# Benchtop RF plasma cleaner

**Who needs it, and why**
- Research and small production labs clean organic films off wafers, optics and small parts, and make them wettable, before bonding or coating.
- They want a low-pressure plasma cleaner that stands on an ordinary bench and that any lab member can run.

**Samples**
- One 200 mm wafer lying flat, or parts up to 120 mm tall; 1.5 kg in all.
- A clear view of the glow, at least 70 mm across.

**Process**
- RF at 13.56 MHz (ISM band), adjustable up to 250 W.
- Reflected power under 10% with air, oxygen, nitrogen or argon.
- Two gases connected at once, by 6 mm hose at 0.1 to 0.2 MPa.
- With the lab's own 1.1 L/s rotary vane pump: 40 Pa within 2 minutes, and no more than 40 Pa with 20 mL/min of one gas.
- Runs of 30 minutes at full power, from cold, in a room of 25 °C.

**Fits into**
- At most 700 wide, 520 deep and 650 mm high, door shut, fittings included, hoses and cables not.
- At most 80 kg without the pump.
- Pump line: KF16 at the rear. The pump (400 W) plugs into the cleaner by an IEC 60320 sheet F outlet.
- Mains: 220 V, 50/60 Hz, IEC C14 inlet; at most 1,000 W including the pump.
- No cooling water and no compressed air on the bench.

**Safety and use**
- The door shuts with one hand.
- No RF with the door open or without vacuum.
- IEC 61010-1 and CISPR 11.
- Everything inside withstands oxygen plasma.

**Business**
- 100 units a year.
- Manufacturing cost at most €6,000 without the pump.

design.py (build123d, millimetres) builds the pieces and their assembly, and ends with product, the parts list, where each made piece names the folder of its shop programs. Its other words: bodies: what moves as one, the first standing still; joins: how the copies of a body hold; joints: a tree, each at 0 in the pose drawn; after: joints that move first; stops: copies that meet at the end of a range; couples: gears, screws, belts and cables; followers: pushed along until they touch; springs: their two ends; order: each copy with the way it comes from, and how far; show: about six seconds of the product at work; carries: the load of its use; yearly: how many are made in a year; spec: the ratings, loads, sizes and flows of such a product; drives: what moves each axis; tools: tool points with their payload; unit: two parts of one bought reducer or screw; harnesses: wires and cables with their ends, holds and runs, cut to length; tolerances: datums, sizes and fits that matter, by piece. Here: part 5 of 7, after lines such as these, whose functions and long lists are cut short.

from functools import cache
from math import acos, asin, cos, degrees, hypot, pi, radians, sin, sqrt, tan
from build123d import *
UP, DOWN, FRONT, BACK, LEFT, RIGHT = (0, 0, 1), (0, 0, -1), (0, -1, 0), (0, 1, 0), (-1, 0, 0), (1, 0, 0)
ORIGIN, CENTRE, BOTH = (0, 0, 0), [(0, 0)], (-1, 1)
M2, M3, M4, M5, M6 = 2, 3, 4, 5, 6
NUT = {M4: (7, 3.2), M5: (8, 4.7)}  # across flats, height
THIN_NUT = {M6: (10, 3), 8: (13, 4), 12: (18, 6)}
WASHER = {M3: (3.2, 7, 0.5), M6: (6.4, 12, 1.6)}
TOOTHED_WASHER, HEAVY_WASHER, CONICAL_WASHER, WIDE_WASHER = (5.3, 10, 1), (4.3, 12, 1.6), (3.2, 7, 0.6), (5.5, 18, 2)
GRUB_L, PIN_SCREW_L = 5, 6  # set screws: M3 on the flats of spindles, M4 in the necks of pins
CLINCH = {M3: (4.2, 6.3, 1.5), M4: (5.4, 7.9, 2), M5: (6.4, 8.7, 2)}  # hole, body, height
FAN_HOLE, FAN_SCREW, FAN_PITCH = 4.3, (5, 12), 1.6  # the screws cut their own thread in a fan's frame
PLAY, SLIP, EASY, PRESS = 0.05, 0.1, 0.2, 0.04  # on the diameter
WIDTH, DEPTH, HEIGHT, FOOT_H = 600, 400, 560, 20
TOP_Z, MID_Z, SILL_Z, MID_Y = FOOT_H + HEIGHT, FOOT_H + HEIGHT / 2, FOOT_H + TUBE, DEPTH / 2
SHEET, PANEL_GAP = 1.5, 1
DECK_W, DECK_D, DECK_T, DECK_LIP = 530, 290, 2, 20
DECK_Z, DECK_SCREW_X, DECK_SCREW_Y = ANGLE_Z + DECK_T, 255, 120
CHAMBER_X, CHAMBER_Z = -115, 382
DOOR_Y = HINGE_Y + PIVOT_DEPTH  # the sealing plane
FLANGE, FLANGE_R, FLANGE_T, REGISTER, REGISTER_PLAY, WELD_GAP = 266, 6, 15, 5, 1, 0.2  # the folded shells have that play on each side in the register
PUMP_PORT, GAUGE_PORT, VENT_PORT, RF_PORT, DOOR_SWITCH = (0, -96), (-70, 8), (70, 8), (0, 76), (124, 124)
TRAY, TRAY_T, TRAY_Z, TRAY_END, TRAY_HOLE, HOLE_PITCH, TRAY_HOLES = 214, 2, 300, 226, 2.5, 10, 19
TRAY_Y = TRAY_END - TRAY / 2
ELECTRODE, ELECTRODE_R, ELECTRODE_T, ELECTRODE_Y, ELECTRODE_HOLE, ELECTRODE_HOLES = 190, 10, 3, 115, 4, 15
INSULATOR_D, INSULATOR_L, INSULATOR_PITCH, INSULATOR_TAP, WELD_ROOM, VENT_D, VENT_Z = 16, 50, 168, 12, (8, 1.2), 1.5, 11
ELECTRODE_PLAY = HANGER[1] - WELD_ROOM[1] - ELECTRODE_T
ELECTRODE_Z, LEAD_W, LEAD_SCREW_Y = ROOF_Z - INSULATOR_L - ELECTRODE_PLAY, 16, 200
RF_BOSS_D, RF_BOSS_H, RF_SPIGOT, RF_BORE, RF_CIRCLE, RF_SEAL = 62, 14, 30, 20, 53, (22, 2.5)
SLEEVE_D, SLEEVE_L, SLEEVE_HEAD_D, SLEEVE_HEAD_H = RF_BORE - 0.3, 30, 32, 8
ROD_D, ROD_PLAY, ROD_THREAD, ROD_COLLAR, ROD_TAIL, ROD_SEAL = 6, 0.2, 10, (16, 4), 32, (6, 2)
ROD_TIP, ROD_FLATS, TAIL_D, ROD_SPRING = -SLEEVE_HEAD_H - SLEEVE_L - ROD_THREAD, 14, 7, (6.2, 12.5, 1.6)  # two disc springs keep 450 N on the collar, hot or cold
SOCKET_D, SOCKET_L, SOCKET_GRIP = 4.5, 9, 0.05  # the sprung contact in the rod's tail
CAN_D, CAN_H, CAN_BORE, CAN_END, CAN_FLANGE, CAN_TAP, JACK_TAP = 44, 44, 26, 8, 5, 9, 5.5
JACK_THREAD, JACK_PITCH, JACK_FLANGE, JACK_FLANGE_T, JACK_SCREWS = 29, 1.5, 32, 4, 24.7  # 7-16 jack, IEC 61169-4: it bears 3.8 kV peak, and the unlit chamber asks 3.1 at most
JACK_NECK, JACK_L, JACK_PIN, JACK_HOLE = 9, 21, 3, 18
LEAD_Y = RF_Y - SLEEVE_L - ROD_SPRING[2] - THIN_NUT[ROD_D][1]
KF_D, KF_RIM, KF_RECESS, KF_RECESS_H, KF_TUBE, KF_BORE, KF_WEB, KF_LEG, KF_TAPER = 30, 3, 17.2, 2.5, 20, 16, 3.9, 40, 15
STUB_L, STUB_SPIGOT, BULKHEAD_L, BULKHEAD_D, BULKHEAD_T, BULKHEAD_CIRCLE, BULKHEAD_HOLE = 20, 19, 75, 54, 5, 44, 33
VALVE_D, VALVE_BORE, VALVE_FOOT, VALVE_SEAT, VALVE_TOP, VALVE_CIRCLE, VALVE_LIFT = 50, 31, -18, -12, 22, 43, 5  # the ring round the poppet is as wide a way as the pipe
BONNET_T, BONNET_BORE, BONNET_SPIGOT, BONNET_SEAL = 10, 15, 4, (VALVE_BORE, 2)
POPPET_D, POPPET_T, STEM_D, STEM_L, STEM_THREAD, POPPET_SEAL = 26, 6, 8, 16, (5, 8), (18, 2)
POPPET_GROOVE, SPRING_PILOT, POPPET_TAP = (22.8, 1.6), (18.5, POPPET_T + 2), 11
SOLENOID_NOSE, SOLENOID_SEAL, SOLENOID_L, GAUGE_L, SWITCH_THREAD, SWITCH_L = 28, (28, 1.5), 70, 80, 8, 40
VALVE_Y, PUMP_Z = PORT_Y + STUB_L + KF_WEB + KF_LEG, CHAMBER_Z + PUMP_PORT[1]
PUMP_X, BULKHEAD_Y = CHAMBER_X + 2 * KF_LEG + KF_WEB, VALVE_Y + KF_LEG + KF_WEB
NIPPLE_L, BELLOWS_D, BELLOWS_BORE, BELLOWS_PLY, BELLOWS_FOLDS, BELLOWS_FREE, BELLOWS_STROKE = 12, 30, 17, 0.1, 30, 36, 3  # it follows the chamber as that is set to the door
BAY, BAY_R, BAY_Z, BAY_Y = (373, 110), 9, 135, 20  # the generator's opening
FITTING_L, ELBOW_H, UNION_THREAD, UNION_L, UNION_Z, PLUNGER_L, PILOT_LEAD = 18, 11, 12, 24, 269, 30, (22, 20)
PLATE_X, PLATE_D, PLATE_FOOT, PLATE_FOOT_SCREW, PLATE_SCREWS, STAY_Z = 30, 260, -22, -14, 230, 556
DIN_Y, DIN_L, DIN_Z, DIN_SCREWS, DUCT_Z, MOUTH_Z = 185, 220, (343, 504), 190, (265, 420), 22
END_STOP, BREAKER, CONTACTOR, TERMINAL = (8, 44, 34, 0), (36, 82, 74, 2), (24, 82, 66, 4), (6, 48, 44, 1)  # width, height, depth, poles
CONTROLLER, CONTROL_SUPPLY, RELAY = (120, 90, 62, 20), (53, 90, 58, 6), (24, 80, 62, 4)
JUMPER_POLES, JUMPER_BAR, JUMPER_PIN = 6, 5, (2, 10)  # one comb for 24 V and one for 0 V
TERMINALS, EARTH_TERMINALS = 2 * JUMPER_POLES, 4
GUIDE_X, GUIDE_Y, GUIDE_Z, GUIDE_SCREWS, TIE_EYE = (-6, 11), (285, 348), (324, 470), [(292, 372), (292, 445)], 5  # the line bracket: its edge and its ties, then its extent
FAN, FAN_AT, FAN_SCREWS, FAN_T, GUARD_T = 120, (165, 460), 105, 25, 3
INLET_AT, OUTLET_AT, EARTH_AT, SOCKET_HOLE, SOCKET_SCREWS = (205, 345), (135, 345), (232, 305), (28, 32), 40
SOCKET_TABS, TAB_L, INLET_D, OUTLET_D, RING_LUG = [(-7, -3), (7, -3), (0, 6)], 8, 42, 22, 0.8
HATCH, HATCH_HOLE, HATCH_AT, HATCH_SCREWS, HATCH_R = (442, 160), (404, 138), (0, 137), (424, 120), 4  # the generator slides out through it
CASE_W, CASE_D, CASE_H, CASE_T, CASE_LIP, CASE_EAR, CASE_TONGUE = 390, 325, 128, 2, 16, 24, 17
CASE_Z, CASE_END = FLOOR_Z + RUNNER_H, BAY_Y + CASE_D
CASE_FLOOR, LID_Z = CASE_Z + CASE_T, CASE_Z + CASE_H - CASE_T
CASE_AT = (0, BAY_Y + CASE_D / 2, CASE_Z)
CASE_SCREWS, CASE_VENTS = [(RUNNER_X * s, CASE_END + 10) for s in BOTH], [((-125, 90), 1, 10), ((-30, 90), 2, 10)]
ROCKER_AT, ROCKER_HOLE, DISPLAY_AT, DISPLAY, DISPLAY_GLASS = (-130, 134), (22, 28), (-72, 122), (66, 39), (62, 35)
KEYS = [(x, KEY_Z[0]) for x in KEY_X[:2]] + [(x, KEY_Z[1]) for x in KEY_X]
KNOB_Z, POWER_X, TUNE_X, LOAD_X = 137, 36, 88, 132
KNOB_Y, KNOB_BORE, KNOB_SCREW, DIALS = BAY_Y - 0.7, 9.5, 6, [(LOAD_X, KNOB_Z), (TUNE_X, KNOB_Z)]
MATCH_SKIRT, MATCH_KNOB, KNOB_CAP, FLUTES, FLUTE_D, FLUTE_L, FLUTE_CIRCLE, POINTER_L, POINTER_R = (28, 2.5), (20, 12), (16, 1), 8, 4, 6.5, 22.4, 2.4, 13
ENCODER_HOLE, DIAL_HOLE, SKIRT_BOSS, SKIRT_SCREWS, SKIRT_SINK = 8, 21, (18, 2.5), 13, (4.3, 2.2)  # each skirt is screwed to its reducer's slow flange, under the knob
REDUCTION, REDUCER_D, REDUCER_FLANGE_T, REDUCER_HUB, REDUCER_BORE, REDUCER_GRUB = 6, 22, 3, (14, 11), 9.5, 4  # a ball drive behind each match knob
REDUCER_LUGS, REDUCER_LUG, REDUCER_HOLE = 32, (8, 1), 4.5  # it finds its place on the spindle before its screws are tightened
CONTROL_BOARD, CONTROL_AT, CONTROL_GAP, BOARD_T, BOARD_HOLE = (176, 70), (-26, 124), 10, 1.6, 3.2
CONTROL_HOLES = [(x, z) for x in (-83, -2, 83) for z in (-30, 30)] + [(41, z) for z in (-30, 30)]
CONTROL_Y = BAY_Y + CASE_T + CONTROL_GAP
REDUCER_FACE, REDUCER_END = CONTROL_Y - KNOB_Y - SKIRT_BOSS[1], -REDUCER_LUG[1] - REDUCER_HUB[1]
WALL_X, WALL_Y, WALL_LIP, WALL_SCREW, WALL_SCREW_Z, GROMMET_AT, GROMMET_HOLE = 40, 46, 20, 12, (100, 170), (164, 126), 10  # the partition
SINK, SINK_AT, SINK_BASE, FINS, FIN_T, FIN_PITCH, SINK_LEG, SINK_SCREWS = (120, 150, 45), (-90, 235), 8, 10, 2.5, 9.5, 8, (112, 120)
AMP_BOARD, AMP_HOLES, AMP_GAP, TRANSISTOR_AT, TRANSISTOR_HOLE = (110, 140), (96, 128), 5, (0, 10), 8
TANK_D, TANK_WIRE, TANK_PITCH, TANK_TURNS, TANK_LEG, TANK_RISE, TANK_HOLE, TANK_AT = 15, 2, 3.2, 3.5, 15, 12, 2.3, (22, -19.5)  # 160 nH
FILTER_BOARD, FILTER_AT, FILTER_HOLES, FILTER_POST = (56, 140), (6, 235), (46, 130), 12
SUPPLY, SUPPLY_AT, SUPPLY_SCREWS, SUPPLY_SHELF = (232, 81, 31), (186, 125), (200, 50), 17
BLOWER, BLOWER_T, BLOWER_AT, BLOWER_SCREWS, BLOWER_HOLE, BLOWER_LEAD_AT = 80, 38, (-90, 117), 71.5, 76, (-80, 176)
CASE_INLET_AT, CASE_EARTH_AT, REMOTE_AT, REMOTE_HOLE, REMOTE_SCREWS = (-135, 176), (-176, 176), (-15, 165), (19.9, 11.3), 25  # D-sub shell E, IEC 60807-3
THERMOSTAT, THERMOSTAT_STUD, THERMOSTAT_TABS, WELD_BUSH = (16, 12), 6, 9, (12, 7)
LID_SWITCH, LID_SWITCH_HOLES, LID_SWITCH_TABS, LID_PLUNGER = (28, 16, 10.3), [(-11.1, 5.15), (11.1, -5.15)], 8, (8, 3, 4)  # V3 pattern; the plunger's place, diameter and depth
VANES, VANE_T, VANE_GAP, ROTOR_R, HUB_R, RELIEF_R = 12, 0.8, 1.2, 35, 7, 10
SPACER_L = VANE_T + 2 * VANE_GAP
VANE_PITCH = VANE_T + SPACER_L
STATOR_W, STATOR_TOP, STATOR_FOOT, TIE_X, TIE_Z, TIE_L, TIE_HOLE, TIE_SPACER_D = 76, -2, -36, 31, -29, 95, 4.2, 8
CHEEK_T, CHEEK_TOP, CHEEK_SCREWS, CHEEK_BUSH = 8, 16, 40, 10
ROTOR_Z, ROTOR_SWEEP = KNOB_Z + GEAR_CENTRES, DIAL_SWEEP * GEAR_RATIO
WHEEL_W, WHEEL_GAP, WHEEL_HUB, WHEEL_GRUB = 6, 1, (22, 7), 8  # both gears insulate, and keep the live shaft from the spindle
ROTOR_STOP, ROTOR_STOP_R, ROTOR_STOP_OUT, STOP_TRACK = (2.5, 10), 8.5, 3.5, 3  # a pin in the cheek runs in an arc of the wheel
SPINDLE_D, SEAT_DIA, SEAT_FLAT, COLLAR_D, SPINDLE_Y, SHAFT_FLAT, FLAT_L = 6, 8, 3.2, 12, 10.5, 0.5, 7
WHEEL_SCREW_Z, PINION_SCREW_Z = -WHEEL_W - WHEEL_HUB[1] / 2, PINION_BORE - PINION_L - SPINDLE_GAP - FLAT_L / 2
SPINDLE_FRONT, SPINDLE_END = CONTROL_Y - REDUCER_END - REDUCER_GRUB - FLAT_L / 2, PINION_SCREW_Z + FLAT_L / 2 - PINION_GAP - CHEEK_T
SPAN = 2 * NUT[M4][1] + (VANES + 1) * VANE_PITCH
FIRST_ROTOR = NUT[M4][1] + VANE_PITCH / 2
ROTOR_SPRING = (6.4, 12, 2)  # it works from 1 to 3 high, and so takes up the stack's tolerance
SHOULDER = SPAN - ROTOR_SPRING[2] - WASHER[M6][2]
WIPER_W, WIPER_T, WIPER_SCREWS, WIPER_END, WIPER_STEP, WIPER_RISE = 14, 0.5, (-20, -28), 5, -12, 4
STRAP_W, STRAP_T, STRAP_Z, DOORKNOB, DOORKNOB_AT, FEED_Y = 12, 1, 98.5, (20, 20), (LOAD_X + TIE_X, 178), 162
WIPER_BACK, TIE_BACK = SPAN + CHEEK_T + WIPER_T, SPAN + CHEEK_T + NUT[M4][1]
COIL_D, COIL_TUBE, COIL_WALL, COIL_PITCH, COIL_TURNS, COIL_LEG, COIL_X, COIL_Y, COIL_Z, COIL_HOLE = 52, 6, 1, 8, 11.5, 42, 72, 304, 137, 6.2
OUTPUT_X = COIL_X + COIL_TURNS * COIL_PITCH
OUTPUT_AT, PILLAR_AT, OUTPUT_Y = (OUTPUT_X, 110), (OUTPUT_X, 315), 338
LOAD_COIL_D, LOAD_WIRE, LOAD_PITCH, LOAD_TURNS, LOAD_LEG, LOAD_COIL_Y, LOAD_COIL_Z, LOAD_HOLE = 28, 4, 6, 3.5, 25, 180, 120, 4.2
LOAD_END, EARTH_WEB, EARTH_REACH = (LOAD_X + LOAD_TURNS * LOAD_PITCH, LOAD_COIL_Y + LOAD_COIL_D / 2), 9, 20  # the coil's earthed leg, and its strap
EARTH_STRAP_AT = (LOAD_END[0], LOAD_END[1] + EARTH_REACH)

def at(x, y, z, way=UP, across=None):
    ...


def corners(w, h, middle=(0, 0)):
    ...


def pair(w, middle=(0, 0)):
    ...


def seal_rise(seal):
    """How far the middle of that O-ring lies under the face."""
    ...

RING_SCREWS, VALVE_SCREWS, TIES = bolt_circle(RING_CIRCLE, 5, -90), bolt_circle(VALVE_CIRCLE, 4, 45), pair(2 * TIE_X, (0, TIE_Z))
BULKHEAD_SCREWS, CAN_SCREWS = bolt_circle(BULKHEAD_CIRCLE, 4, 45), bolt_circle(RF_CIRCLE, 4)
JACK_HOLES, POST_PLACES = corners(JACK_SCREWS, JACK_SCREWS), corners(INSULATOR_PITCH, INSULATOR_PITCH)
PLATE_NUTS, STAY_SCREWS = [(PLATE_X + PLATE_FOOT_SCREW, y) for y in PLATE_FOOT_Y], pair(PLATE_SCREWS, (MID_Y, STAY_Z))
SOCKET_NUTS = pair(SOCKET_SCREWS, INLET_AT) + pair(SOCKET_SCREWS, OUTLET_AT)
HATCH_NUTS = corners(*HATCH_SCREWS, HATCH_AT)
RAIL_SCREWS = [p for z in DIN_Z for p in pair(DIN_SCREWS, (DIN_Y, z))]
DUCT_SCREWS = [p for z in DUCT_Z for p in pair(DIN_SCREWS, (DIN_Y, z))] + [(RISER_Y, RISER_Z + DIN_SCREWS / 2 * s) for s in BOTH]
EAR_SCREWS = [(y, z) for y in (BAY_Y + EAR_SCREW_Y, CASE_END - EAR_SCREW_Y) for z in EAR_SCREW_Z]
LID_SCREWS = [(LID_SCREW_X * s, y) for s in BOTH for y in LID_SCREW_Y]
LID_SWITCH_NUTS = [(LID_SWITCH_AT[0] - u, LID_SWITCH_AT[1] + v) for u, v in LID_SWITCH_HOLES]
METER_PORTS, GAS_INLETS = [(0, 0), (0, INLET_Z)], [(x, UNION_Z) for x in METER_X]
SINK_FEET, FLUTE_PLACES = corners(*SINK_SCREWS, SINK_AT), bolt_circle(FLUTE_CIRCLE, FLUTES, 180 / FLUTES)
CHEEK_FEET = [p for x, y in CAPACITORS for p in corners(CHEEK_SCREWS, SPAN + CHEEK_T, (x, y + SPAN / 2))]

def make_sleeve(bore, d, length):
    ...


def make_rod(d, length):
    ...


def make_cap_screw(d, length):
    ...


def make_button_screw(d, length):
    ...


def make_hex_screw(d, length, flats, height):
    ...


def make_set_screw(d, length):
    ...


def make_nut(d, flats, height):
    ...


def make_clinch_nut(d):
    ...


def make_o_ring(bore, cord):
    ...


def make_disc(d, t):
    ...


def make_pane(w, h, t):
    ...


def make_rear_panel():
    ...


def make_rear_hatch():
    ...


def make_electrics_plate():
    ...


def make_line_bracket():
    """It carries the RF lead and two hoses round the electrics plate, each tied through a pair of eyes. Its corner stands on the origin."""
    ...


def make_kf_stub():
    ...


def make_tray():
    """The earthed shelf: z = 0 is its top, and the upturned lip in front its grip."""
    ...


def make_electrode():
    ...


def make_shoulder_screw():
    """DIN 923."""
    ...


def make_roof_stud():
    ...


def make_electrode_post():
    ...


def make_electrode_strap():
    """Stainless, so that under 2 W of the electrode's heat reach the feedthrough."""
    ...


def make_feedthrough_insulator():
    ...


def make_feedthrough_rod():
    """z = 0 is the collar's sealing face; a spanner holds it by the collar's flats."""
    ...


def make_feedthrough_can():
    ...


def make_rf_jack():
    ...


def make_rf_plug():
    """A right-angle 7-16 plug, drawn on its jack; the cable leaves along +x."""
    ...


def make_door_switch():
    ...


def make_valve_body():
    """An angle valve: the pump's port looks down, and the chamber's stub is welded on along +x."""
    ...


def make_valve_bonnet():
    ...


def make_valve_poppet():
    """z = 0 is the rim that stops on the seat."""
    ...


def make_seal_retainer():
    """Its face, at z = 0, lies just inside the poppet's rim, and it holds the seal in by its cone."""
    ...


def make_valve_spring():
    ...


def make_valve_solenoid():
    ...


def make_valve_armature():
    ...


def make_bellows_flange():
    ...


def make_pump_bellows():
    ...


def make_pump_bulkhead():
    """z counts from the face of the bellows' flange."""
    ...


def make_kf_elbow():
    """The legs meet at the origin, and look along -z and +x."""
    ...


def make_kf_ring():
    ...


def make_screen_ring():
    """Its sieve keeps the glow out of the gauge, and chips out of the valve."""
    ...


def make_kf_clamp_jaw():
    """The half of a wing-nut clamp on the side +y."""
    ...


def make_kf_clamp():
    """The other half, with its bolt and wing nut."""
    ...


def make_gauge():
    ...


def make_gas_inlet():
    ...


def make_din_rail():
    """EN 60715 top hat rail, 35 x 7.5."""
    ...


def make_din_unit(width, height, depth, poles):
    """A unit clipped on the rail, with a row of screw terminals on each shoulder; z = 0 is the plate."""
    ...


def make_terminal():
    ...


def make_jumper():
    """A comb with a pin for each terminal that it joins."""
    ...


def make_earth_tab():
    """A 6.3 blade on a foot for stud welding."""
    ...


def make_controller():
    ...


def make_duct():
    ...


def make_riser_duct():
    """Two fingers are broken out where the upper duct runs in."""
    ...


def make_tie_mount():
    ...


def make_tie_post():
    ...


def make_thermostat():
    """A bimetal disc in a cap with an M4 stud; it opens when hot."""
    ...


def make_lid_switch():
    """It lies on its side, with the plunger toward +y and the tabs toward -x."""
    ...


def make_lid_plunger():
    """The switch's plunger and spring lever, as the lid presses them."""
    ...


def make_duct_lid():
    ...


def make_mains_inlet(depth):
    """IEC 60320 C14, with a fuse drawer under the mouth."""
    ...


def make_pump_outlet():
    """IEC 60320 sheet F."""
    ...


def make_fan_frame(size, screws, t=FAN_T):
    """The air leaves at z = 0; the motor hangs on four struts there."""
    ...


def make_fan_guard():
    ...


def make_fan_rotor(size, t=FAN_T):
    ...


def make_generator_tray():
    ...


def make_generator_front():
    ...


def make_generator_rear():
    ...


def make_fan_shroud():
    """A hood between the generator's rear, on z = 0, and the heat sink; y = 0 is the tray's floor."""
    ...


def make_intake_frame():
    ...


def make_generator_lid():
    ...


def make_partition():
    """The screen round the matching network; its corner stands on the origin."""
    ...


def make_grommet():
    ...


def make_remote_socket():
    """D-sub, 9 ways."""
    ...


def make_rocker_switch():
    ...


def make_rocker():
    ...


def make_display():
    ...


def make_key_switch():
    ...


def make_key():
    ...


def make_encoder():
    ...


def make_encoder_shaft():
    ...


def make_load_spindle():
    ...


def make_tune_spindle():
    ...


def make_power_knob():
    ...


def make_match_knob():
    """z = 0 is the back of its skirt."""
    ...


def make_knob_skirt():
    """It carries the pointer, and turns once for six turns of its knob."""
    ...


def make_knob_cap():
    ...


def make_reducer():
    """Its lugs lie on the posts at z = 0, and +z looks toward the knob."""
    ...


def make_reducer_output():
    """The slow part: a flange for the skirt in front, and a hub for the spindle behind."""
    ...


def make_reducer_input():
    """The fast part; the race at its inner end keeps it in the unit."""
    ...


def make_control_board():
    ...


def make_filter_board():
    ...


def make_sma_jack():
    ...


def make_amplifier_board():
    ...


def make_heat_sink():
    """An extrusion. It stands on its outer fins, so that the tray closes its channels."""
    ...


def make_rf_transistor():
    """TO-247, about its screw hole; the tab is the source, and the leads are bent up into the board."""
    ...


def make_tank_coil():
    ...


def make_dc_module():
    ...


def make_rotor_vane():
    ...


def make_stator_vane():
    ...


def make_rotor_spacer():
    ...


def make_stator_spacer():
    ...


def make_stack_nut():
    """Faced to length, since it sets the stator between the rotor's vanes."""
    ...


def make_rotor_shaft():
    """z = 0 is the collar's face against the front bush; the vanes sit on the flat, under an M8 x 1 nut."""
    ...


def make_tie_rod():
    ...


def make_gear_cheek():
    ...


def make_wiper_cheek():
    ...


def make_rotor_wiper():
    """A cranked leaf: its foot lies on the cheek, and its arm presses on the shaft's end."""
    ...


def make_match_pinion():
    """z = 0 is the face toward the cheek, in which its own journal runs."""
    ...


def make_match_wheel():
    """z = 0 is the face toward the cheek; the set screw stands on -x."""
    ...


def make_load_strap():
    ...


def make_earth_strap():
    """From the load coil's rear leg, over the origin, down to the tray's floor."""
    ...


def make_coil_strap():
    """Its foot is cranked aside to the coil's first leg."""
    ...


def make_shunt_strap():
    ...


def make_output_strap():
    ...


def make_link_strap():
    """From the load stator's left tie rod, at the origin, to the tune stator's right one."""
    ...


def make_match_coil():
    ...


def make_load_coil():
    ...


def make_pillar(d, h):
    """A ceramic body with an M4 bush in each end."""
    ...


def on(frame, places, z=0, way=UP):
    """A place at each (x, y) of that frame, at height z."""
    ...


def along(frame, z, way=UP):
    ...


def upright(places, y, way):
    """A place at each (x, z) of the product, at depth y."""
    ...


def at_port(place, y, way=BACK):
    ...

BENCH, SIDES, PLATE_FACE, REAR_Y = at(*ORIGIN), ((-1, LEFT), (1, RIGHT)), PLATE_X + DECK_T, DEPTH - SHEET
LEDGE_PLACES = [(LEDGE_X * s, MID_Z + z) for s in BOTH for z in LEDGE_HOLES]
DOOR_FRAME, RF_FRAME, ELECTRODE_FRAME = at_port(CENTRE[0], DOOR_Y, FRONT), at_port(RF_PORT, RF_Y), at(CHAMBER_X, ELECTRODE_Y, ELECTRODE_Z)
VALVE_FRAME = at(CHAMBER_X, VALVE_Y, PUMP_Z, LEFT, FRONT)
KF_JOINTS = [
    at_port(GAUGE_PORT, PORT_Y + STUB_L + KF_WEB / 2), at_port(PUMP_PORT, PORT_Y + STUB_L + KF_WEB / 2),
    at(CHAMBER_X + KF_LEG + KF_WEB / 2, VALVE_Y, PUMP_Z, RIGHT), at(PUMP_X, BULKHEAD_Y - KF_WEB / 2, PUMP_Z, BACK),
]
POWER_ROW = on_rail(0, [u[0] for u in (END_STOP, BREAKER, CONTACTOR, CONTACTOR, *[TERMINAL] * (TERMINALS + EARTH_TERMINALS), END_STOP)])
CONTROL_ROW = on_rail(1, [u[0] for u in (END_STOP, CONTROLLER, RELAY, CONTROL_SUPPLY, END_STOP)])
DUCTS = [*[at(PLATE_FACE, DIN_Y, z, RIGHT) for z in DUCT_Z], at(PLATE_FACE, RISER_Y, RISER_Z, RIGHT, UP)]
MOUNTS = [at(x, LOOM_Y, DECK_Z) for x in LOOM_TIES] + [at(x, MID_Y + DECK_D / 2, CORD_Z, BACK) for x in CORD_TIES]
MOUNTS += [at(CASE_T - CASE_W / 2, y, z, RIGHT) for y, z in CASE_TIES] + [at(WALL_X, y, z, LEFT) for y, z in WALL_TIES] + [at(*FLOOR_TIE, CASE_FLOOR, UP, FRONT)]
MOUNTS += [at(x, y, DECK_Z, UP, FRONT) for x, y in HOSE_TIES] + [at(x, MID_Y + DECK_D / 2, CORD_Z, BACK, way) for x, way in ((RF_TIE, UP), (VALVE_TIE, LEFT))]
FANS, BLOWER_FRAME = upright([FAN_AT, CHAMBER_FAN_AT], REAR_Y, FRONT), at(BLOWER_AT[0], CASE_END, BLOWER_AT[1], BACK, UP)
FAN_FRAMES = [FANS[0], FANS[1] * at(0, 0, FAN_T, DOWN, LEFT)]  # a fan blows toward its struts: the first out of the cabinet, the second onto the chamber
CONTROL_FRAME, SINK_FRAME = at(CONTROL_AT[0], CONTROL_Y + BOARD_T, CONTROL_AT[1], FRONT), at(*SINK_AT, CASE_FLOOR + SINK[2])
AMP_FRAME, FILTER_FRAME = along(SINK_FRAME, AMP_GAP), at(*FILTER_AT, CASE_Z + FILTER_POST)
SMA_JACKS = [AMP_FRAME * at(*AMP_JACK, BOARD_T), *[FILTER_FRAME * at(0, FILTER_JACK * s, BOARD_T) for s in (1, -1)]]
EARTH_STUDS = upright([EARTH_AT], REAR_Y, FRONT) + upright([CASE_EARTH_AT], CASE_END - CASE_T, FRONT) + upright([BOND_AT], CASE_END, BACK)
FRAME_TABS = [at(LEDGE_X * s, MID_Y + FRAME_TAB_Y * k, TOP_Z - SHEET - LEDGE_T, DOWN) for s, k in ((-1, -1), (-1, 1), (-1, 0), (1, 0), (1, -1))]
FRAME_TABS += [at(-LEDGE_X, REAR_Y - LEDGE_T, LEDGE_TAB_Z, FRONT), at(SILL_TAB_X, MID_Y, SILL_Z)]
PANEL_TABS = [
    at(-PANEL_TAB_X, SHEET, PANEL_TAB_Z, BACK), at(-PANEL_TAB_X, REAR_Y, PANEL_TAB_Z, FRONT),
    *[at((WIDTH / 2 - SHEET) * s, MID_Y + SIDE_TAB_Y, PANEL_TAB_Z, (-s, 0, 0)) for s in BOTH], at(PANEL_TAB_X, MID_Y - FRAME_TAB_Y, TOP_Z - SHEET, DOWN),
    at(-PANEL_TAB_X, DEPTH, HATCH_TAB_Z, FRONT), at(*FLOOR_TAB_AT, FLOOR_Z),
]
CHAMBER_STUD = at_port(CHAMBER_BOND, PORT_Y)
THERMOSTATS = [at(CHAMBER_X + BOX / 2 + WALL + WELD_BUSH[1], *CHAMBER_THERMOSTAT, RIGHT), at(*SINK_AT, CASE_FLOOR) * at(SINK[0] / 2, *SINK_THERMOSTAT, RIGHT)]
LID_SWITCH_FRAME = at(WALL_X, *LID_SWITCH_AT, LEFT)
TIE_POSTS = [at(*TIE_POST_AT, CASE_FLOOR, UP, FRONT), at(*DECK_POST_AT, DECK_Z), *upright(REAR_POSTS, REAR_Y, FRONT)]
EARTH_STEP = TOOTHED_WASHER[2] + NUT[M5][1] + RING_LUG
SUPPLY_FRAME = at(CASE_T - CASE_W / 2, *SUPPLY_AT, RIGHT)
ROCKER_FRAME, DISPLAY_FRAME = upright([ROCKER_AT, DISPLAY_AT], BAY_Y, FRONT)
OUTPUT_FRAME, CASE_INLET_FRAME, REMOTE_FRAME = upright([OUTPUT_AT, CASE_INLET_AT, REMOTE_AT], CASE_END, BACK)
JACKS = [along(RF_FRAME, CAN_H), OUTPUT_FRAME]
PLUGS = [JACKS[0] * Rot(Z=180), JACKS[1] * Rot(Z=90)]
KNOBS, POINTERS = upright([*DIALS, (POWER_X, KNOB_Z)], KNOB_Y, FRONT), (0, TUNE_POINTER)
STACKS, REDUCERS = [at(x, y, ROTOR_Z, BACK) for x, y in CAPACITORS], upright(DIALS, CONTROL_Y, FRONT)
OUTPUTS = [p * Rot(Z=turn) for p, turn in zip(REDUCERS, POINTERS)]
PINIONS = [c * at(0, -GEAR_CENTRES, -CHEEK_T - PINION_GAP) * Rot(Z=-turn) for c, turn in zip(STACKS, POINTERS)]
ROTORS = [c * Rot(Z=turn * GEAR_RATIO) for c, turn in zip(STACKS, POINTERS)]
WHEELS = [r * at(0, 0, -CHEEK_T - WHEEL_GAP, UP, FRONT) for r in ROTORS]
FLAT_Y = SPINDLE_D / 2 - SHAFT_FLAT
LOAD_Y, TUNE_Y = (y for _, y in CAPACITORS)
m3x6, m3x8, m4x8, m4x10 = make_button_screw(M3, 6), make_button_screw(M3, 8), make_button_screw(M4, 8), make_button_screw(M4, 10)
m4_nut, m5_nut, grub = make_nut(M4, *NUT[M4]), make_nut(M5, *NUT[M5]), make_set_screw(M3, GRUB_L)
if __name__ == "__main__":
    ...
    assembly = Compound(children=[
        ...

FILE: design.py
        at(CHAMBER_X, TRAY_Y, TRAY_Z) * make_tray(),  # Tray-1

        *[p * make_roof_stud() for p in on(ELECTRODE_FRAME, POST_PLACES, ELECTRODE_PLAY + INSULATOR_L, DOWN)],  # Roof stud
        *[p * make_electrode_post() for p in on(ELECTRODE_FRAME, POST_PLACES, ELECTRODE_PLAY)],  # Electrode post
        ELECTRODE_FRAME * make_electrode(),  # Electrode-1
        *[p * make_shoulder_screw() for p in on(ELECTRODE_FRAME, POST_PLACES, -ELECTRODE_T, DOWN)],  # Electrode screw
        at(CHAMBER_X, LEAD_Y, ELECTRODE_Z, UP, LEFT) * make_electrode_strap(),  # Electrode strap-1
        at(CHAMBER_X, LEAD_SCREW_Y, ELECTRODE_Z + SHEET) * m4_nut,  # Electrode strap nut-1
        at(CHAMBER_X, LEAD_SCREW_Y, ELECTRODE_Z - ELECTRODE_T, DOWN) * m4x10,  # Electrode strap screw-1
        along(RF_FRAME, -seal_rise(RF_SEAL)) * make_o_ring(*RF_SEAL),  # Insulator seal-1
        RF_FRAME * make_feedthrough_insulator(),  # Feedthrough insulator-1
        along(RF_FRAME, SLEEVE_HEAD_H - seal_rise(ROD_SEAL)) * make_o_ring(*ROD_SEAL),  # Rod seal-1
        along(RF_FRAME, SLEEVE_HEAD_H) * make_feedthrough_rod(),  # Feedthrough rod-1
        along(RF_FRAME, SLEEVE_HEAD_H + ROD_TAIL - SOCKET_L) * make_sleeve(JACK_PIN - SOCKET_GRIP, SOCKET_D, SOCKET_L),  # Rod contact-1
        along(RF_FRAME, -SLEEVE_L, DOWN) * make_sleeve(*ROD_SPRING),  # Rod washer-1
        *[at_port(RF_PORT, y, FRONT) * make_nut(ROD_D, *THIN_NUT[ROD_D]) for y in (LEAD_Y + THIN_NUT[ROD_D][1], LEAD_Y - SHEET)],  # Rod nut
        RF_FRAME * make_feedthrough_can(),  # Feedthrough can-1
        *[p * make_cap_screw(M4, 12) for p in on(RF_FRAME, CAN_SCREWS, CAN_FLANGE)],  # Can screw
        *[jack * make_rf_jack() for jack in JACKS],  # RF jack
        *[p * make_cap_screw(M3, 8) for jack in JACKS for p in on(jack, JACK_HOLES, JACK_FLANGE_T)],  # Jack screw
        *[p * make_rf_plug() for p in PLUGS],  # RF plug
        at_port(DOOR_SWITCH, DOOR_Y, FRONT) * make_door_switch(),  # Door switch-1
        at_port(DOOR_SWITCH, DOOR_Y) * make_rod(4.1, 11),  # Door switch plunger-1
        at_port(DOOR_SWITCH, DOOR_Y + FLANGE_T) * make_nut(8, *THIN_NUT[8]),  # Door switch nut-1

        *[joint * make_screen_ring() for joint in KF_JOINTS[:2]],  # Screen ring
        *[joint * make_kf_ring() for joint in KF_JOINTS[2:]],  # Centring ring
        *[joint * make_o_ring(18, 5) for joint in KF_JOINTS],  # KF seal
        *[joint * make_kf_clamp() for joint in KF_JOINTS],  # KF clamp
        *[along(joint, 0, DOWN) * make_kf_clamp_jaw() for joint in KF_JOINTS],  # KF clamp jaw
        along(KF_JOINTS[0], KF_WEB / 2) * make_gauge(),  # Vacuum gauge-1
        VALVE_FRAME * make_valve_body(),  # Valve body-1
        VALVE_FRAME * at(KF_LEG - STUB_L, 0, 0, RIGHT) * make_kf_stub(),  # KF stub-3
        along(VALVE_FRAME, VALVE_SEAT) * make_valve_poppet(),  # Valve poppet-1
        along(VALVE_FRAME, VALVE_SEAT + POPPET_GROOVE[1] / 2) * make_o_ring(*POPPET_SEAL),  # Poppet seal-1
        along(VALVE_FRAME, VALVE_SEAT + SLIP) * make_seal_retainer(),  # Seal retainer-1
        along(VALVE_FRAME, VALVE_SEAT + SLIP, DOWN) * m4x8,  # Retainer screw-1
        along(VALVE_FRAME, VALVE_SEAT + POPPET_T) * make_valve_spring(),  # Valve spring-1
        along(VALVE_FRAME, VALVE_SEAT + POPPET_T + STEM_L) * make_valve_armature(),  # Valve armature-1
        along(VALVE_FRAME, VALVE_TOP - seal_rise(BONNET_SEAL)) * make_o_ring(*BONNET_SEAL),  # Bonnet seal-1
        along(VALVE_FRAME, VALVE_TOP) * make_valve_bonnet(),  # Valve bonnet-1
        *[p * make_cap_screw(M4, 16) for p in on(VALVE_FRAME, VALVE_SCREWS, VALVE_TOP + BONNET_T)],  # Bonnet screw
        along(VALVE_FRAME, VALVE_TOP + BONNET_T - seal_rise(SOLENOID_SEAL)) * make_o_ring(*SOLENOID_SEAL),  # Solenoid seal-1
        along(VALVE_FRAME, VALVE_TOP + BONNET_T) * make_valve_solenoid(),  # Valve solenoid-1
        at(PUMP_X, VALVE_Y, PUMP_Z, RIGHT) * make_kf_elbow(),  # Pump elbow-1
        at(PUMP_X, BULKHEAD_Y, PUMP_Z, BACK) * make_bellows_flange(),  # Bellows flange-1
        at(PUMP_X, BULKHEAD_Y + NIPPLE_L, PUMP_Z, BACK) * make_pump_bellows(),  # Pump bellows-1
        at(PUMP_X, BULKHEAD_Y, PUMP_Z, BACK) * make_pump_bulkhead(),  # Pump bulkhead-1
        *[p * m4x8 for p in on(at(PUMP_X, DEPTH, PUMP_Z, BACK), BULKHEAD_SCREWS)],  # Bulkhead screw

        at(0, DEPTH, MID_Z, BACK) * make_rear_panel(),  # Rear panel-1
        *[p * m4x8 for p in upright(LEDGE_PLACES, DEPTH, BACK)],  # Rear screw
        at(HATCH_AT[0], DEPTH, HATCH_AT[1], BACK) * make_rear_hatch(),  # Rear hatch-1
        at(BLOWER_AT[0], DEPTH, BLOWER_AT[1], FRONT) * make_intake_frame(),  # Intake frame-1
        *[p * make_clinch_nut(M4) for p in upright(HATCH_NUTS, REAR_Y, FRONT)],  # Hatch nut
        *[p * m4x8 for p in upright(HATCH_NUTS, DEPTH + SHEET, BACK)],  # Hatch screw
        *[p * make_gas_inlet() for p in upright(GAS_INLETS, DEPTH, BACK)],  # Gas inlet
        *[p * make_nut(UNION_THREAD, *THIN_NUT[UNION_THREAD]) for p in upright(GAS_INLETS, REAR_Y, FRONT)],  # Gas inlet nut
        at(INLET_AT[0], DEPTH, INLET_AT[1], BACK) * make_mains_inlet(INLET_D),  # Mains inlet-1
        at(OUTLET_AT[0], DEPTH, OUTLET_AT[1], BACK) * make_pump_outlet(),  # Pump outlet-1
        *[p * make_clinch_nut(M3) for p in upright(SOCKET_NUTS, REAR_Y, FRONT)],  # Socket nut
        *[p * m3x8 for p in upright(SOCKET_NUTS, DEPTH + 3, BACK)],  # Socket screw
        *[along(p, -t, DOWN) * make_cap_screw(M5, 16) for p, t in zip(EARTH_STUDS, (SHEET, CASE_T, CASE_T))],  # Earth stud
        *[along(p, k * EARTH_STEP) * make_sleeve(*TOOTHED_WASHER) for p in EARTH_STUDS for k in range(2)],  # Earth washer
        *[along(p, k * EARTH_STEP + TOOTHED_WASHER[2]) * m5_nut for p in EARTH_STUDS for k in range(2)],  # Earth nut
        *[p * make_earth_tab() for p in FRAME_TABS + PANEL_TABS],  # Earth tab
        CHAMBER_STUD * make_disc(5, 10),  # Chamber stud-1
        along(CHAMBER_STUD, RING_LUG) * make_sleeve(*TOOTHED_WASHER),  # Earth washer-7
        along(CHAMBER_STUD, RING_LUG + TOOTHED_WASHER[2]) * m5_nut,  # Earth nut-7
        along(THERMOSTATS[0], -WELD_BUSH[1]) * make_sleeve(4, *WELD_BUSH),  # Thermostat bush-1
        THERMOSTATS[0] * make_thermostat(),  # Chamber thermostat-1
        *[fan * make_fan_frame(FAN, FAN_SCREWS) for fan in FAN_FRAMES],  # Cabinet fan
        *[fan * make_fan_rotor(FAN) for fan in FAN_FRAMES],  # Cabinet fan rotor
        *[p * make_button_screw(*FAN_SCREW) for fan in FANS for p in on(fan, corners(FAN_SCREWS, FAN_SCREWS), -SHEET, DOWN)],  # Cabinet fan screw
        *[along(fan, FAN_T) * make_fan_guard() for fan in FANS],  # Fan guard
        *[p * make_button_screw(*FAN_SCREW) for fan in FANS for p in on(fan, corners(FAN_SCREWS, FAN_SCREWS), FAN_T + GUARD_T)],  # Cabinet fan screw
        at(PLATE_X, MID_Y, DECK_Z) * make_electrics_plate(),  # Electrics plate-1
        *[at(PLATE_X, y, z, LEFT) * make_clinch_nut(M4) for y, z in RAIL_SCREWS + DUCT_SCREWS],  # Electrics nut
        *[at(PLATE_FACE, y, z, RIGHT) * make_clinch_nut(M4) for y, z in GUIDE_SCREWS],  # Electrics nut
        *[p * m4x8 for p in on(BENCH, PLATE_NUTS, DECK_Z + DECK_T)],  # Plate screw
        *[at(PLATE_FACE, y, z, RIGHT) * m4x8 for y, z in STAY_SCREWS],  # Stay screw
        at(PLATE_X, GUIDE_Y[1], GUIDE_Z[0]) * make_line_bracket(),  # Line bracket-1
        *[at(PLATE_X - DECK_T, y, z, LEFT) * m4x8 for y, z in GUIDE_SCREWS],  # Line bracket screw
        *[at(PLATE_FACE, DIN_Y, z, RIGHT) * make_din_rail() for z in DIN_Z],  # DIN rail
        *[at(PLATE_FACE + 1, y, z, RIGHT) * m4x8 for y, z in RAIL_SCREWS],  # Rail screw
        *[p * make_duct() for p in DUCTS[:2]],  # Wiring duct
        DUCTS[2] * make_riser_duct(),  # Riser duct-1
        *[p * make_tie_mount() for p in MOUNTS],  # Tie mount
        *[p * make_duct_lid() for p in DUCTS],  # Duct lid
        *[at(PLATE_FACE + 1.5, y, z, RIGHT) * m4x8 for y, z in DUCT_SCREWS],  # Duct screw
        *[row[k] * make_din_unit(*END_STOP) for row in (POWER_ROW, CONTROL_ROW) for k in (0, -1)],  # End stop
        POWER_ROW[1] * make_din_unit(*BREAKER),  # Circuit breaker-1
        *[p * make_din_unit(*CONTACTOR) for p in POWER_ROW[2:4]],  # Contactor
        *[p * make_terminal() for p in POWER_ROW[4:4 + TERMINALS]],  # Terminal
        *[p * at((JUMPER_POLES - 1) * TERMINAL[0] / 2, 0, TERMINAL[2]) * make_jumper() for p in POWER_ROW[4:4 + TERMINALS:JUMPER_POLES]],  # Jumper comb
        *[p * make_din_unit(*TERMINAL) for p in POWER_ROW[4 + TERMINALS:-1]],  # Earth terminal
        CONTROL_ROW[1] * make_controller(),  # Controller-1
        CONTROL_ROW[2] * make_din_unit(*RELAY),  # Interlock relay-1
        CONTROL_ROW[3] * make_din_unit(*CONTROL_SUPPLY),  # Control supply-1

        at(*CASE_AT) * make_generator_tray(),  # Generator tray-1
        *[p * m4x8 for p in on(BENCH, CASE_SCREWS, CASE_FLOOR)],  # Generator screw
        at(0, BAY_Y, CASE_Z, FRONT) * make_generator_front(),  # Generator front-1
        at(0, CASE_END, CASE_Z, BACK) * make_generator_rear(),  # Generator rear-1
        *[at((CASE_W / 2 - CASE_T) * s, y, z, (-s, 0, 0)) * make_clinch_nut(M3) for s in BOTH for y, z in EAR_SCREWS],  # Case nut
        *[at((CASE_W / 2 + CASE_T) * s, y, z, way) * m3x6 for s, way in SIDES for y, z in EAR_SCREWS],  # Case screw
        at(0, CASE_AT[1], LID_Z) * make_generator_lid(),  # Generator lid-1
        *[p * make_clinch_nut(M3) for p in on(BENCH, LID_SCREWS, LID_Z - CASE_T, DOWN)],  # Lid nut
        *[p * m3x6 for p in on(BENCH, LID_SCREWS, LID_Z + CASE_T)],  # Lid screw
        at(WALL_X, WALL_Y, CASE_FLOOR) * make_partition(),  # Partition-1
        *[at(CASE_W / 2 - 2 * CASE_T, WALL_Y + WALL_SCREW, z, LEFT) * make_clinch_nut(M3) for z in WALL_SCREW_Z],  # Partition nut
        *[at(WALL_X + WALL_SCREW, CASE_END - 2 * CASE_T, z, FRONT) * make_clinch_nut(M3) for z in WALL_SCREW_Z],  # Partition nut
        *[at(CASE_W / 2, WALL_Y + WALL_SCREW, z, RIGHT) * m3x6 for z in WALL_SCREW_Z],  # Partition screw
        *[at(WALL_X + WALL_SCREW, CASE_END, z, BACK) * m3x6 for z in WALL_SCREW_Z],  # Partition screw
        at(WALL_X, *GROMMET_AT, RIGHT) * make_grommet(),  # Grommet-1
        at(BLOWER_LEAD_AT[0], CASE_END, BLOWER_LEAD_AT[1], FRONT) * make_grommet(),  # Grommet-2
        LID_SWITCH_FRAME * make_lid_switch(),  # Lid switch-1
        LID_SWITCH_FRAME * make_lid_plunger(),  # Lid switch plunger-1
        *[at(WALL_X + CASE_T, y, z, RIGHT) * make_clinch_nut(M3) for y, z in LID_SWITCH_NUTS],  # Lid switch nut
        *[p * make_button_screw(M3, 16) for p in on(LID_SWITCH_FRAME, LID_SWITCH_HOLES, LID_SWITCH[2])],  # Lid switch screw
        ROCKER_FRAME * make_rocker_switch(),  # Rocker switch-1
        ROCKER_FRAME * make_rocker(),  # Rocker-1
        *[p * make_sleeve(3, 6, CONTROL_GAP) for p in on(CONTROL_FRAME, CONTROL_HOLES, BOARD_T)],  # Control board post
        CONTROL_FRAME * make_control_board(),  # Control board-1
        *[p * m3x6 for p in on(CONTROL_FRAME, CONTROL_HOLES, 0, DOWN)],  # Control board screw
        DISPLAY_FRAME * make_display(),  # Display-1
        DISPLAY_FRAME * make_pane(*DISPLAY_GLASS, 1),  # Display screen-1
        *[p * make_key_switch() for p in upright(KEYS, CONTROL_Y, FRONT)],  # Key switch
        *[p * make_key() for p in upright(KEYS, CONTROL_Y, FRONT)],  # Key
        at(POWER_X, CONTROL_Y, KNOB_Z, FRONT) * make_encoder(),  # Encoder-1
        at(POWER_X, SPINDLE_Y, KNOB_Z, BACK, RIGHT) * make_encoder_shaft(),  # Encoder shaft-1
        KNOBS[2] * make_power_knob(),  # Power knob-1
        *[p * make_match_knob() for p in KNOBS[:2]],  # Match knob
        *[along(p, MATCH_KNOB[1] - KNOB_CAP[1]) * make_knob_cap() for p in KNOBS[:2]],  # Knob cap
        *[p * at(0, -FLAT_Y - GRUB_L, KNOB_SCREW, FRONT) * grub for p in KNOBS],  # Knob screw
        *[along(p, CONTROL_Y - KNOB_Y) * make_knob_skirt() for p in OUTPUTS],  # Knob skirt
        *[p * make_cap_screw(M2, 5) for output in OUTPUTS for p in on(output, pair(SKIRT_SCREWS), CONTROL_Y - KNOB_Y + MATCH_SKIRT[1] - SKIRT_SINK[1])],  # Skirt screw
        *[p * make_sleeve(3, 6, CONTROL_GAP) for r in REDUCERS for p in on(r, pair(REDUCER_LUGS))],  # Reducer post
        *[r * make_reducer() for r in REDUCERS],  # Reducer
        *[at(x, SPINDLE_Y, z, BACK, RIGHT) * make_reducer_input() for x, z in DIALS],  # Reducer input
        *[p * make_reducer_output() for p in OUTPUTS],  # Reducer output
        *[p * make_sleeve(*WASHER[M3]) for r in REDUCERS for p in on(r, pair(REDUCER_LUGS), -REDUCER_LUG[1], DOWN)],  # Reducer washer
        *[p * make_hex_screw(M3, 8, 5.5, 2) for r in REDUCERS for p in on(r, pair(REDUCER_LUGS), -REDUCER_LUG[1] - WASHER[M3][2], DOWN)],  # Reducer screw
        SUPPLY_FRAME * make_dc_module(),  # DC module-1
        *[at(-CASE_W / 2, y, z, LEFT) * m3x6 for y, z in corners(*SUPPLY_SCREWS, SUPPLY_AT)],  # DC module screw
        at(*SINK_AT, CASE_FLOOR) * make_heat_sink(),  # Heat sink-1
        *[p * m4x8 for p in on(BENCH, SINK_FEET, CASE_Z, DOWN)],  # Heat sink screw
        THERMOSTATS[1] * make_thermostat(),  # Heat sink thermostat-1
        *[post * make_tie_post() for post in TIE_POSTS],  # Tie post
        *[along(post, -t, DOWN) * m4x10 for post, t in zip(TIE_POSTS, (CASE_T, DECK_T, SHEET, SHEET))],  # Tie post screw
        SINK_FRAME * at(*TRANSISTOR_AT, 0) * make_rf_transistor(),  # RF transistor-1
        SINK_FRAME * at(*TRANSISTOR_AT, AMP_GAP) * make_sleeve(*CONICAL_WASHER),  # Transistor washer-1
        SINK_FRAME * at(*TRANSISTOR_AT, AMP_GAP + CONICAL_WASHER[2]) * make_cap_screw(M3, 10),  # Transistor screw-1
        *[p * make_sleeve(BOARD_HOLE, 6, AMP_GAP) for p in on(SINK_FRAME, corners(*AMP_HOLES))],  # Amplifier spacer
        AMP_FRAME * make_amplifier_board(),  # Amplifier board-1
        AMP_FRAME * at(*TANK_AT, BOARD_T + TANK_RISE, RIGHT, FRONT) * make_tank_coil(),  # Tank coil-1
        *[p * make_sma_jack() for p in SMA_JACKS],  # SMA jack
        *[p * make_button_screw(M3, 12) for p in on(SINK_FRAME, corners(*AMP_HOLES), AMP_GAP + BOARD_T)],  # Amplifier screw
        *[p * make_sleeve(3, CLINCH[M3][0], FILTER_POST) for p in on(BENCH, corners(*FILTER_HOLES, FILTER_AT), CASE_Z)],  # Filter standoff
        FILTER_FRAME * make_filter_board(),  # Filter board-1
        *[p * m3x6 for p in on(BENCH, corners(*FILTER_HOLES, FILTER_AT), CASE_Z + FILTER_POST + BOARD_T)],  # Filter board screw
        BLOWER_FRAME * make_fan_frame(BLOWER, BLOWER_SCREWS, BLOWER_T),  # Generator fan-1
        BLOWER_FRAME * make_fan_rotor(BLOWER, BLOWER_T),  # Generator fan rotor-1
        *[p * make_cap_screw(M4, 45) for p in on(BLOWER_FRAME, corners(BLOWER_SCREWS, BLOWER_SCREWS), BLOWER_T)],  # Generator fan screw
        *[p * make_clinch_nut(M4) for p in on(BLOWER_FRAME, corners(BLOWER_SCREWS, BLOWER_SCREWS), -CASE_T, DOWN)],  # Generator fan nut
        at(BLOWER_AT[0], CASE_END - CASE_T, CASE_FLOOR, FRONT) * make_fan_shroud(),  # Fan shroud-1
        CASE_INLET_FRAME * make_mains_inlet(OUTLET_D),  # Generator inlet-1
        *[p * make_clinch_nut(M3) for p in on(CASE_INLET_FRAME, pair(SOCKET_SCREWS), -CASE_T, DOWN) + on(OUTPUT_FRAME, JACK_HOLES, -CASE_T, DOWN)],  # Rear nut
        *[p * m3x8 for p in on(CASE_INLET_FRAME, pair(SOCKET_SCREWS), 3)],  # Generator inlet screw
        REMOTE_FRAME * make_remote_socket(),  # Remote socket-1
        *[p * m3x6 for p in on(REMOTE_FRAME, pair(REMOTE_SCREWS), -CASE_T, DOWN)],  # Remote socket screw

        OUTPUTS[0] * at(0, 0, CONTROL_Y - SPINDLE_FRONT, DOWN, LEFT) * make_load_spindle(),  # Load spindle-1
        OUTPUTS[1] * at(0, 0, CONTROL_Y - SPINDLE_FRONT, DOWN, LEFT) * make_tune_spindle(),  # Tune spindle-1

        *[p * at(0, FLAT_Y + GRUB_L, REDUCER_END + REDUCER_GRUB, BACK) * grub for p in OUTPUTS],  # Spindle screw
        *[p * make_match_pinion() for p in PINIONS],  # Match pinion
        *[p * at(0, FLAT_Y + GRUB_L, PINION_SCREW_Z, BACK) * grub for p in PINIONS],  # Pinion screw
        *[p * make_match_wheel() for p in WHEELS],  # Match wheel
        *[p * at(-FLAT_Y - WHEEL_GRUB, 0, WHEEL_SCREW_Z, LEFT) * make_set_screw(M3, WHEEL_GRUB) for p in WHEELS],  # Wheel screw
        *[c * at(0, ROTOR_STOP_R, -CHEEK_T - ROTOR_STOP_OUT) * make_sleeve(0.6 * ROTOR_STOP[0], *ROTOR_STOP) for c in STACKS],  # Rotor stop
        *[r * make_rotor_shaft() for r in ROTORS],  # Rotor shaft
        *[along(r, FIRST_ROTOR + k * VANE_PITCH) * make_rotor_vane() for r in ROTORS for k in range(VANES)],  # Rotor vane
        *[along(c, FIRST_ROTOR + VANE_T + k * VANE_PITCH) * make_rotor_spacer() for c in STACKS for k in range(VANES - 1)],  # Rotor spacer
        *[along(c, FIRST_ROTOR + VANES * VANE_PITCH - SPACER_L) * make_nut(8, *THIN_NUT[8]) for c in STACKS],  # Rotor nut
        *[along(c, SHOULDER) * make_sleeve(*WASHER[M6]) for c in STACKS],  # Rotor washer
        *[along(c, SPAN - ROTOR_SPRING[2]) * make_sleeve(*ROTOR_SPRING) for c in STACKS],  # Rotor wave washer
        *[along(c, NUT[M4][1] + k * VANE_PITCH) * make_stator_vane() for c in STACKS for k in range(VANES + 1)],  # Stator vane
        *[p * make_stator_spacer() for c in STACKS for k in range(VANES + 1) for p in on(c, TIES, NUT[M4][1] + VANE_T + k * VANE_PITCH)],  # Stator spacer
        *[p * make_tie_rod() for c in STACKS for p in on(c, TIES, (SPAN + TIE_L) / 2)],  # Tie rod
        *[p * make_stack_nut() for c in STACKS for z in (0, SPAN - NUT[M4][1]) for p in on(c, TIES, z)],  # Stack nut
        *[p * m4_nut for c in STACKS for z in (-CHEEK_T - NUT[M4][1], SPAN + CHEEK_T) for p in on(c, TIES, z)],  # Tie nut
        *[along(c, -CHEEK_T) * make_gear_cheek() for c in STACKS],  # Gear cheek
        *[along(c, SPAN) * make_wiper_cheek() for c in STACKS],  # Wiper cheek
        *[along(c, z) * make_sleeve(SPINDLE_D, CHEEK_BUSH, CHEEK_T) for c in STACKS for z in (-CHEEK_T, SPAN)],  # Rotor bush
        *[p * m4x10 for p in on(BENCH, CHEEK_FEET, CASE_Z, DOWN)],  # Cheek screw
        *[along(c, SPAN + CHEEK_T) * make_rotor_wiper() for c in STACKS],  # Rotor wiper
        *[c * at(0, y, WIPER_BACK + STRAP_T) * make_hex_screw(M3, 8, 5.5, 2) for c in STACKS for y in WIPER_SCREWS],  # Wiper screw
        at(LOAD_X, LOAD_Y + WIPER_BACK, STRAP_Z) * make_load_strap(),  # Load strap-1
        at(LOAD_X, LOAD_COIL_Y, LOAD_COIL_Z, RIGHT, FRONT) * make_load_coil(),  # Load coil-1
        at(*LOAD_END, CASE_FLOOR) * make_earth_strap(),  # Earth strap-1
        at(*EARTH_STRAP_AT, CASE_FLOOR + STRAP_T) * m4_nut,  # Strap nut-1
        *[p * m4_nut for p in on(STACKS[0], TIES, TIE_BACK + STRAP_T)],  # Strap nut
        STACKS[1] * at(*TIES[0], -CHEEK_T - NUT[M4][1] - STRAP_T, DOWN) * m4_nut,  # Strap nut-4
        at(LOAD_X - TIE_X, LOAD_Y + TIE_BACK, ROTOR_Z + TIE_Z) * make_link_strap(),  # Link strap-1
        at(*DOORKNOB_AT, CASE_FLOOR) * make_pillar(*DOORKNOB),  # Shunt capacitor-1
        at(DOORKNOB_AT[0], LOAD_Y + TIE_BACK, CASE_FLOOR + DOORKNOB[1]) * make_shunt_strap(),  # Shunt strap-1
        at(TUNE_X, TUNE_Y + WIPER_BACK, STRAP_Z) * make_coil_strap(),  # Coil strap-1
        at(COIL_X, COIL_Y, COIL_Z, RIGHT, FRONT) * make_match_coil(),  # Match coil-1
        at(*PILLAR_AT, CASE_FLOOR) * make_pillar(12, STRAP_Z - CASE_FLOOR),  # Output pillar-1
        at(OUTPUT_X, OUTPUT_Y, STRAP_Z, UP, LEFT) * make_output_strap(),  # Output strap-1
        *[p * m4x8 for p in on(BENCH, [EARTH_STRAP_AT, DOORKNOB_AT, PILLAR_AT], CASE_Z, DOWN)],  # Strap screw
        at(*DOORKNOB_AT, CASE_FLOOR + DOORKNOB[1] + STRAP_T) * m4x8,  # Strap screw-4
        at(*PILLAR_AT, STRAP_Z + STRAP_T) * m4x8,  # Strap screw-5
    ])


# ---------------------------------------------------------------- the product
BLUE, GREY, BRIGHT, HARD_COAT, BLACK = "#474b80 paint", "#d6d6d6 paint", "#f6f7f9 anodised", "#787b7f anodised", "#1c1c1e anodised"
TUBE_STEEL, SHEET_STEEL, STAINLESS, BAR_ALLOY, SHEET_ALLOY = "mild steel S235", "steel DC01", "stainless steel 304", "aluminium 6061-T6", "aluminium 5052-H32"


def made(material, finish, *names, **more):
    return {name: {"folder": name.lower().replace(" ", "_"), "material": material, "finish": finish, **more} for name in names}


def bought(what, *names, **more):
    return {name: {"bought": what, **more} for name in names}


def seals(**sizes):
    return {name.replace("_", " "): {"bought": f"ORING {bore}x{cord}", "material": "rubber FKM", "finish": "black rubber"} for name, (bore, cord) in sizes.items()}


def thread(male, d, pitch, z0, z1, places=CENTRE):
    return [{"male": male, "d": d, "pitch": pitch, "from": [x, y, z0], "to": [x, y, z1]} for x, y in places]


def many(name, count, first=1):
    return [f"{name}-{k}" for k in range(first, first + count)]


def nth(k, *names):
    return [f"{name}-{k}" for name in names]


def share(name, count, k):
    """The copies that go to the k-th of several like units."""
    return many(name, count, count * (k - 1) + 1)


def join(how, base, *copies):
    return [[copy, base, how] for copy in copies]
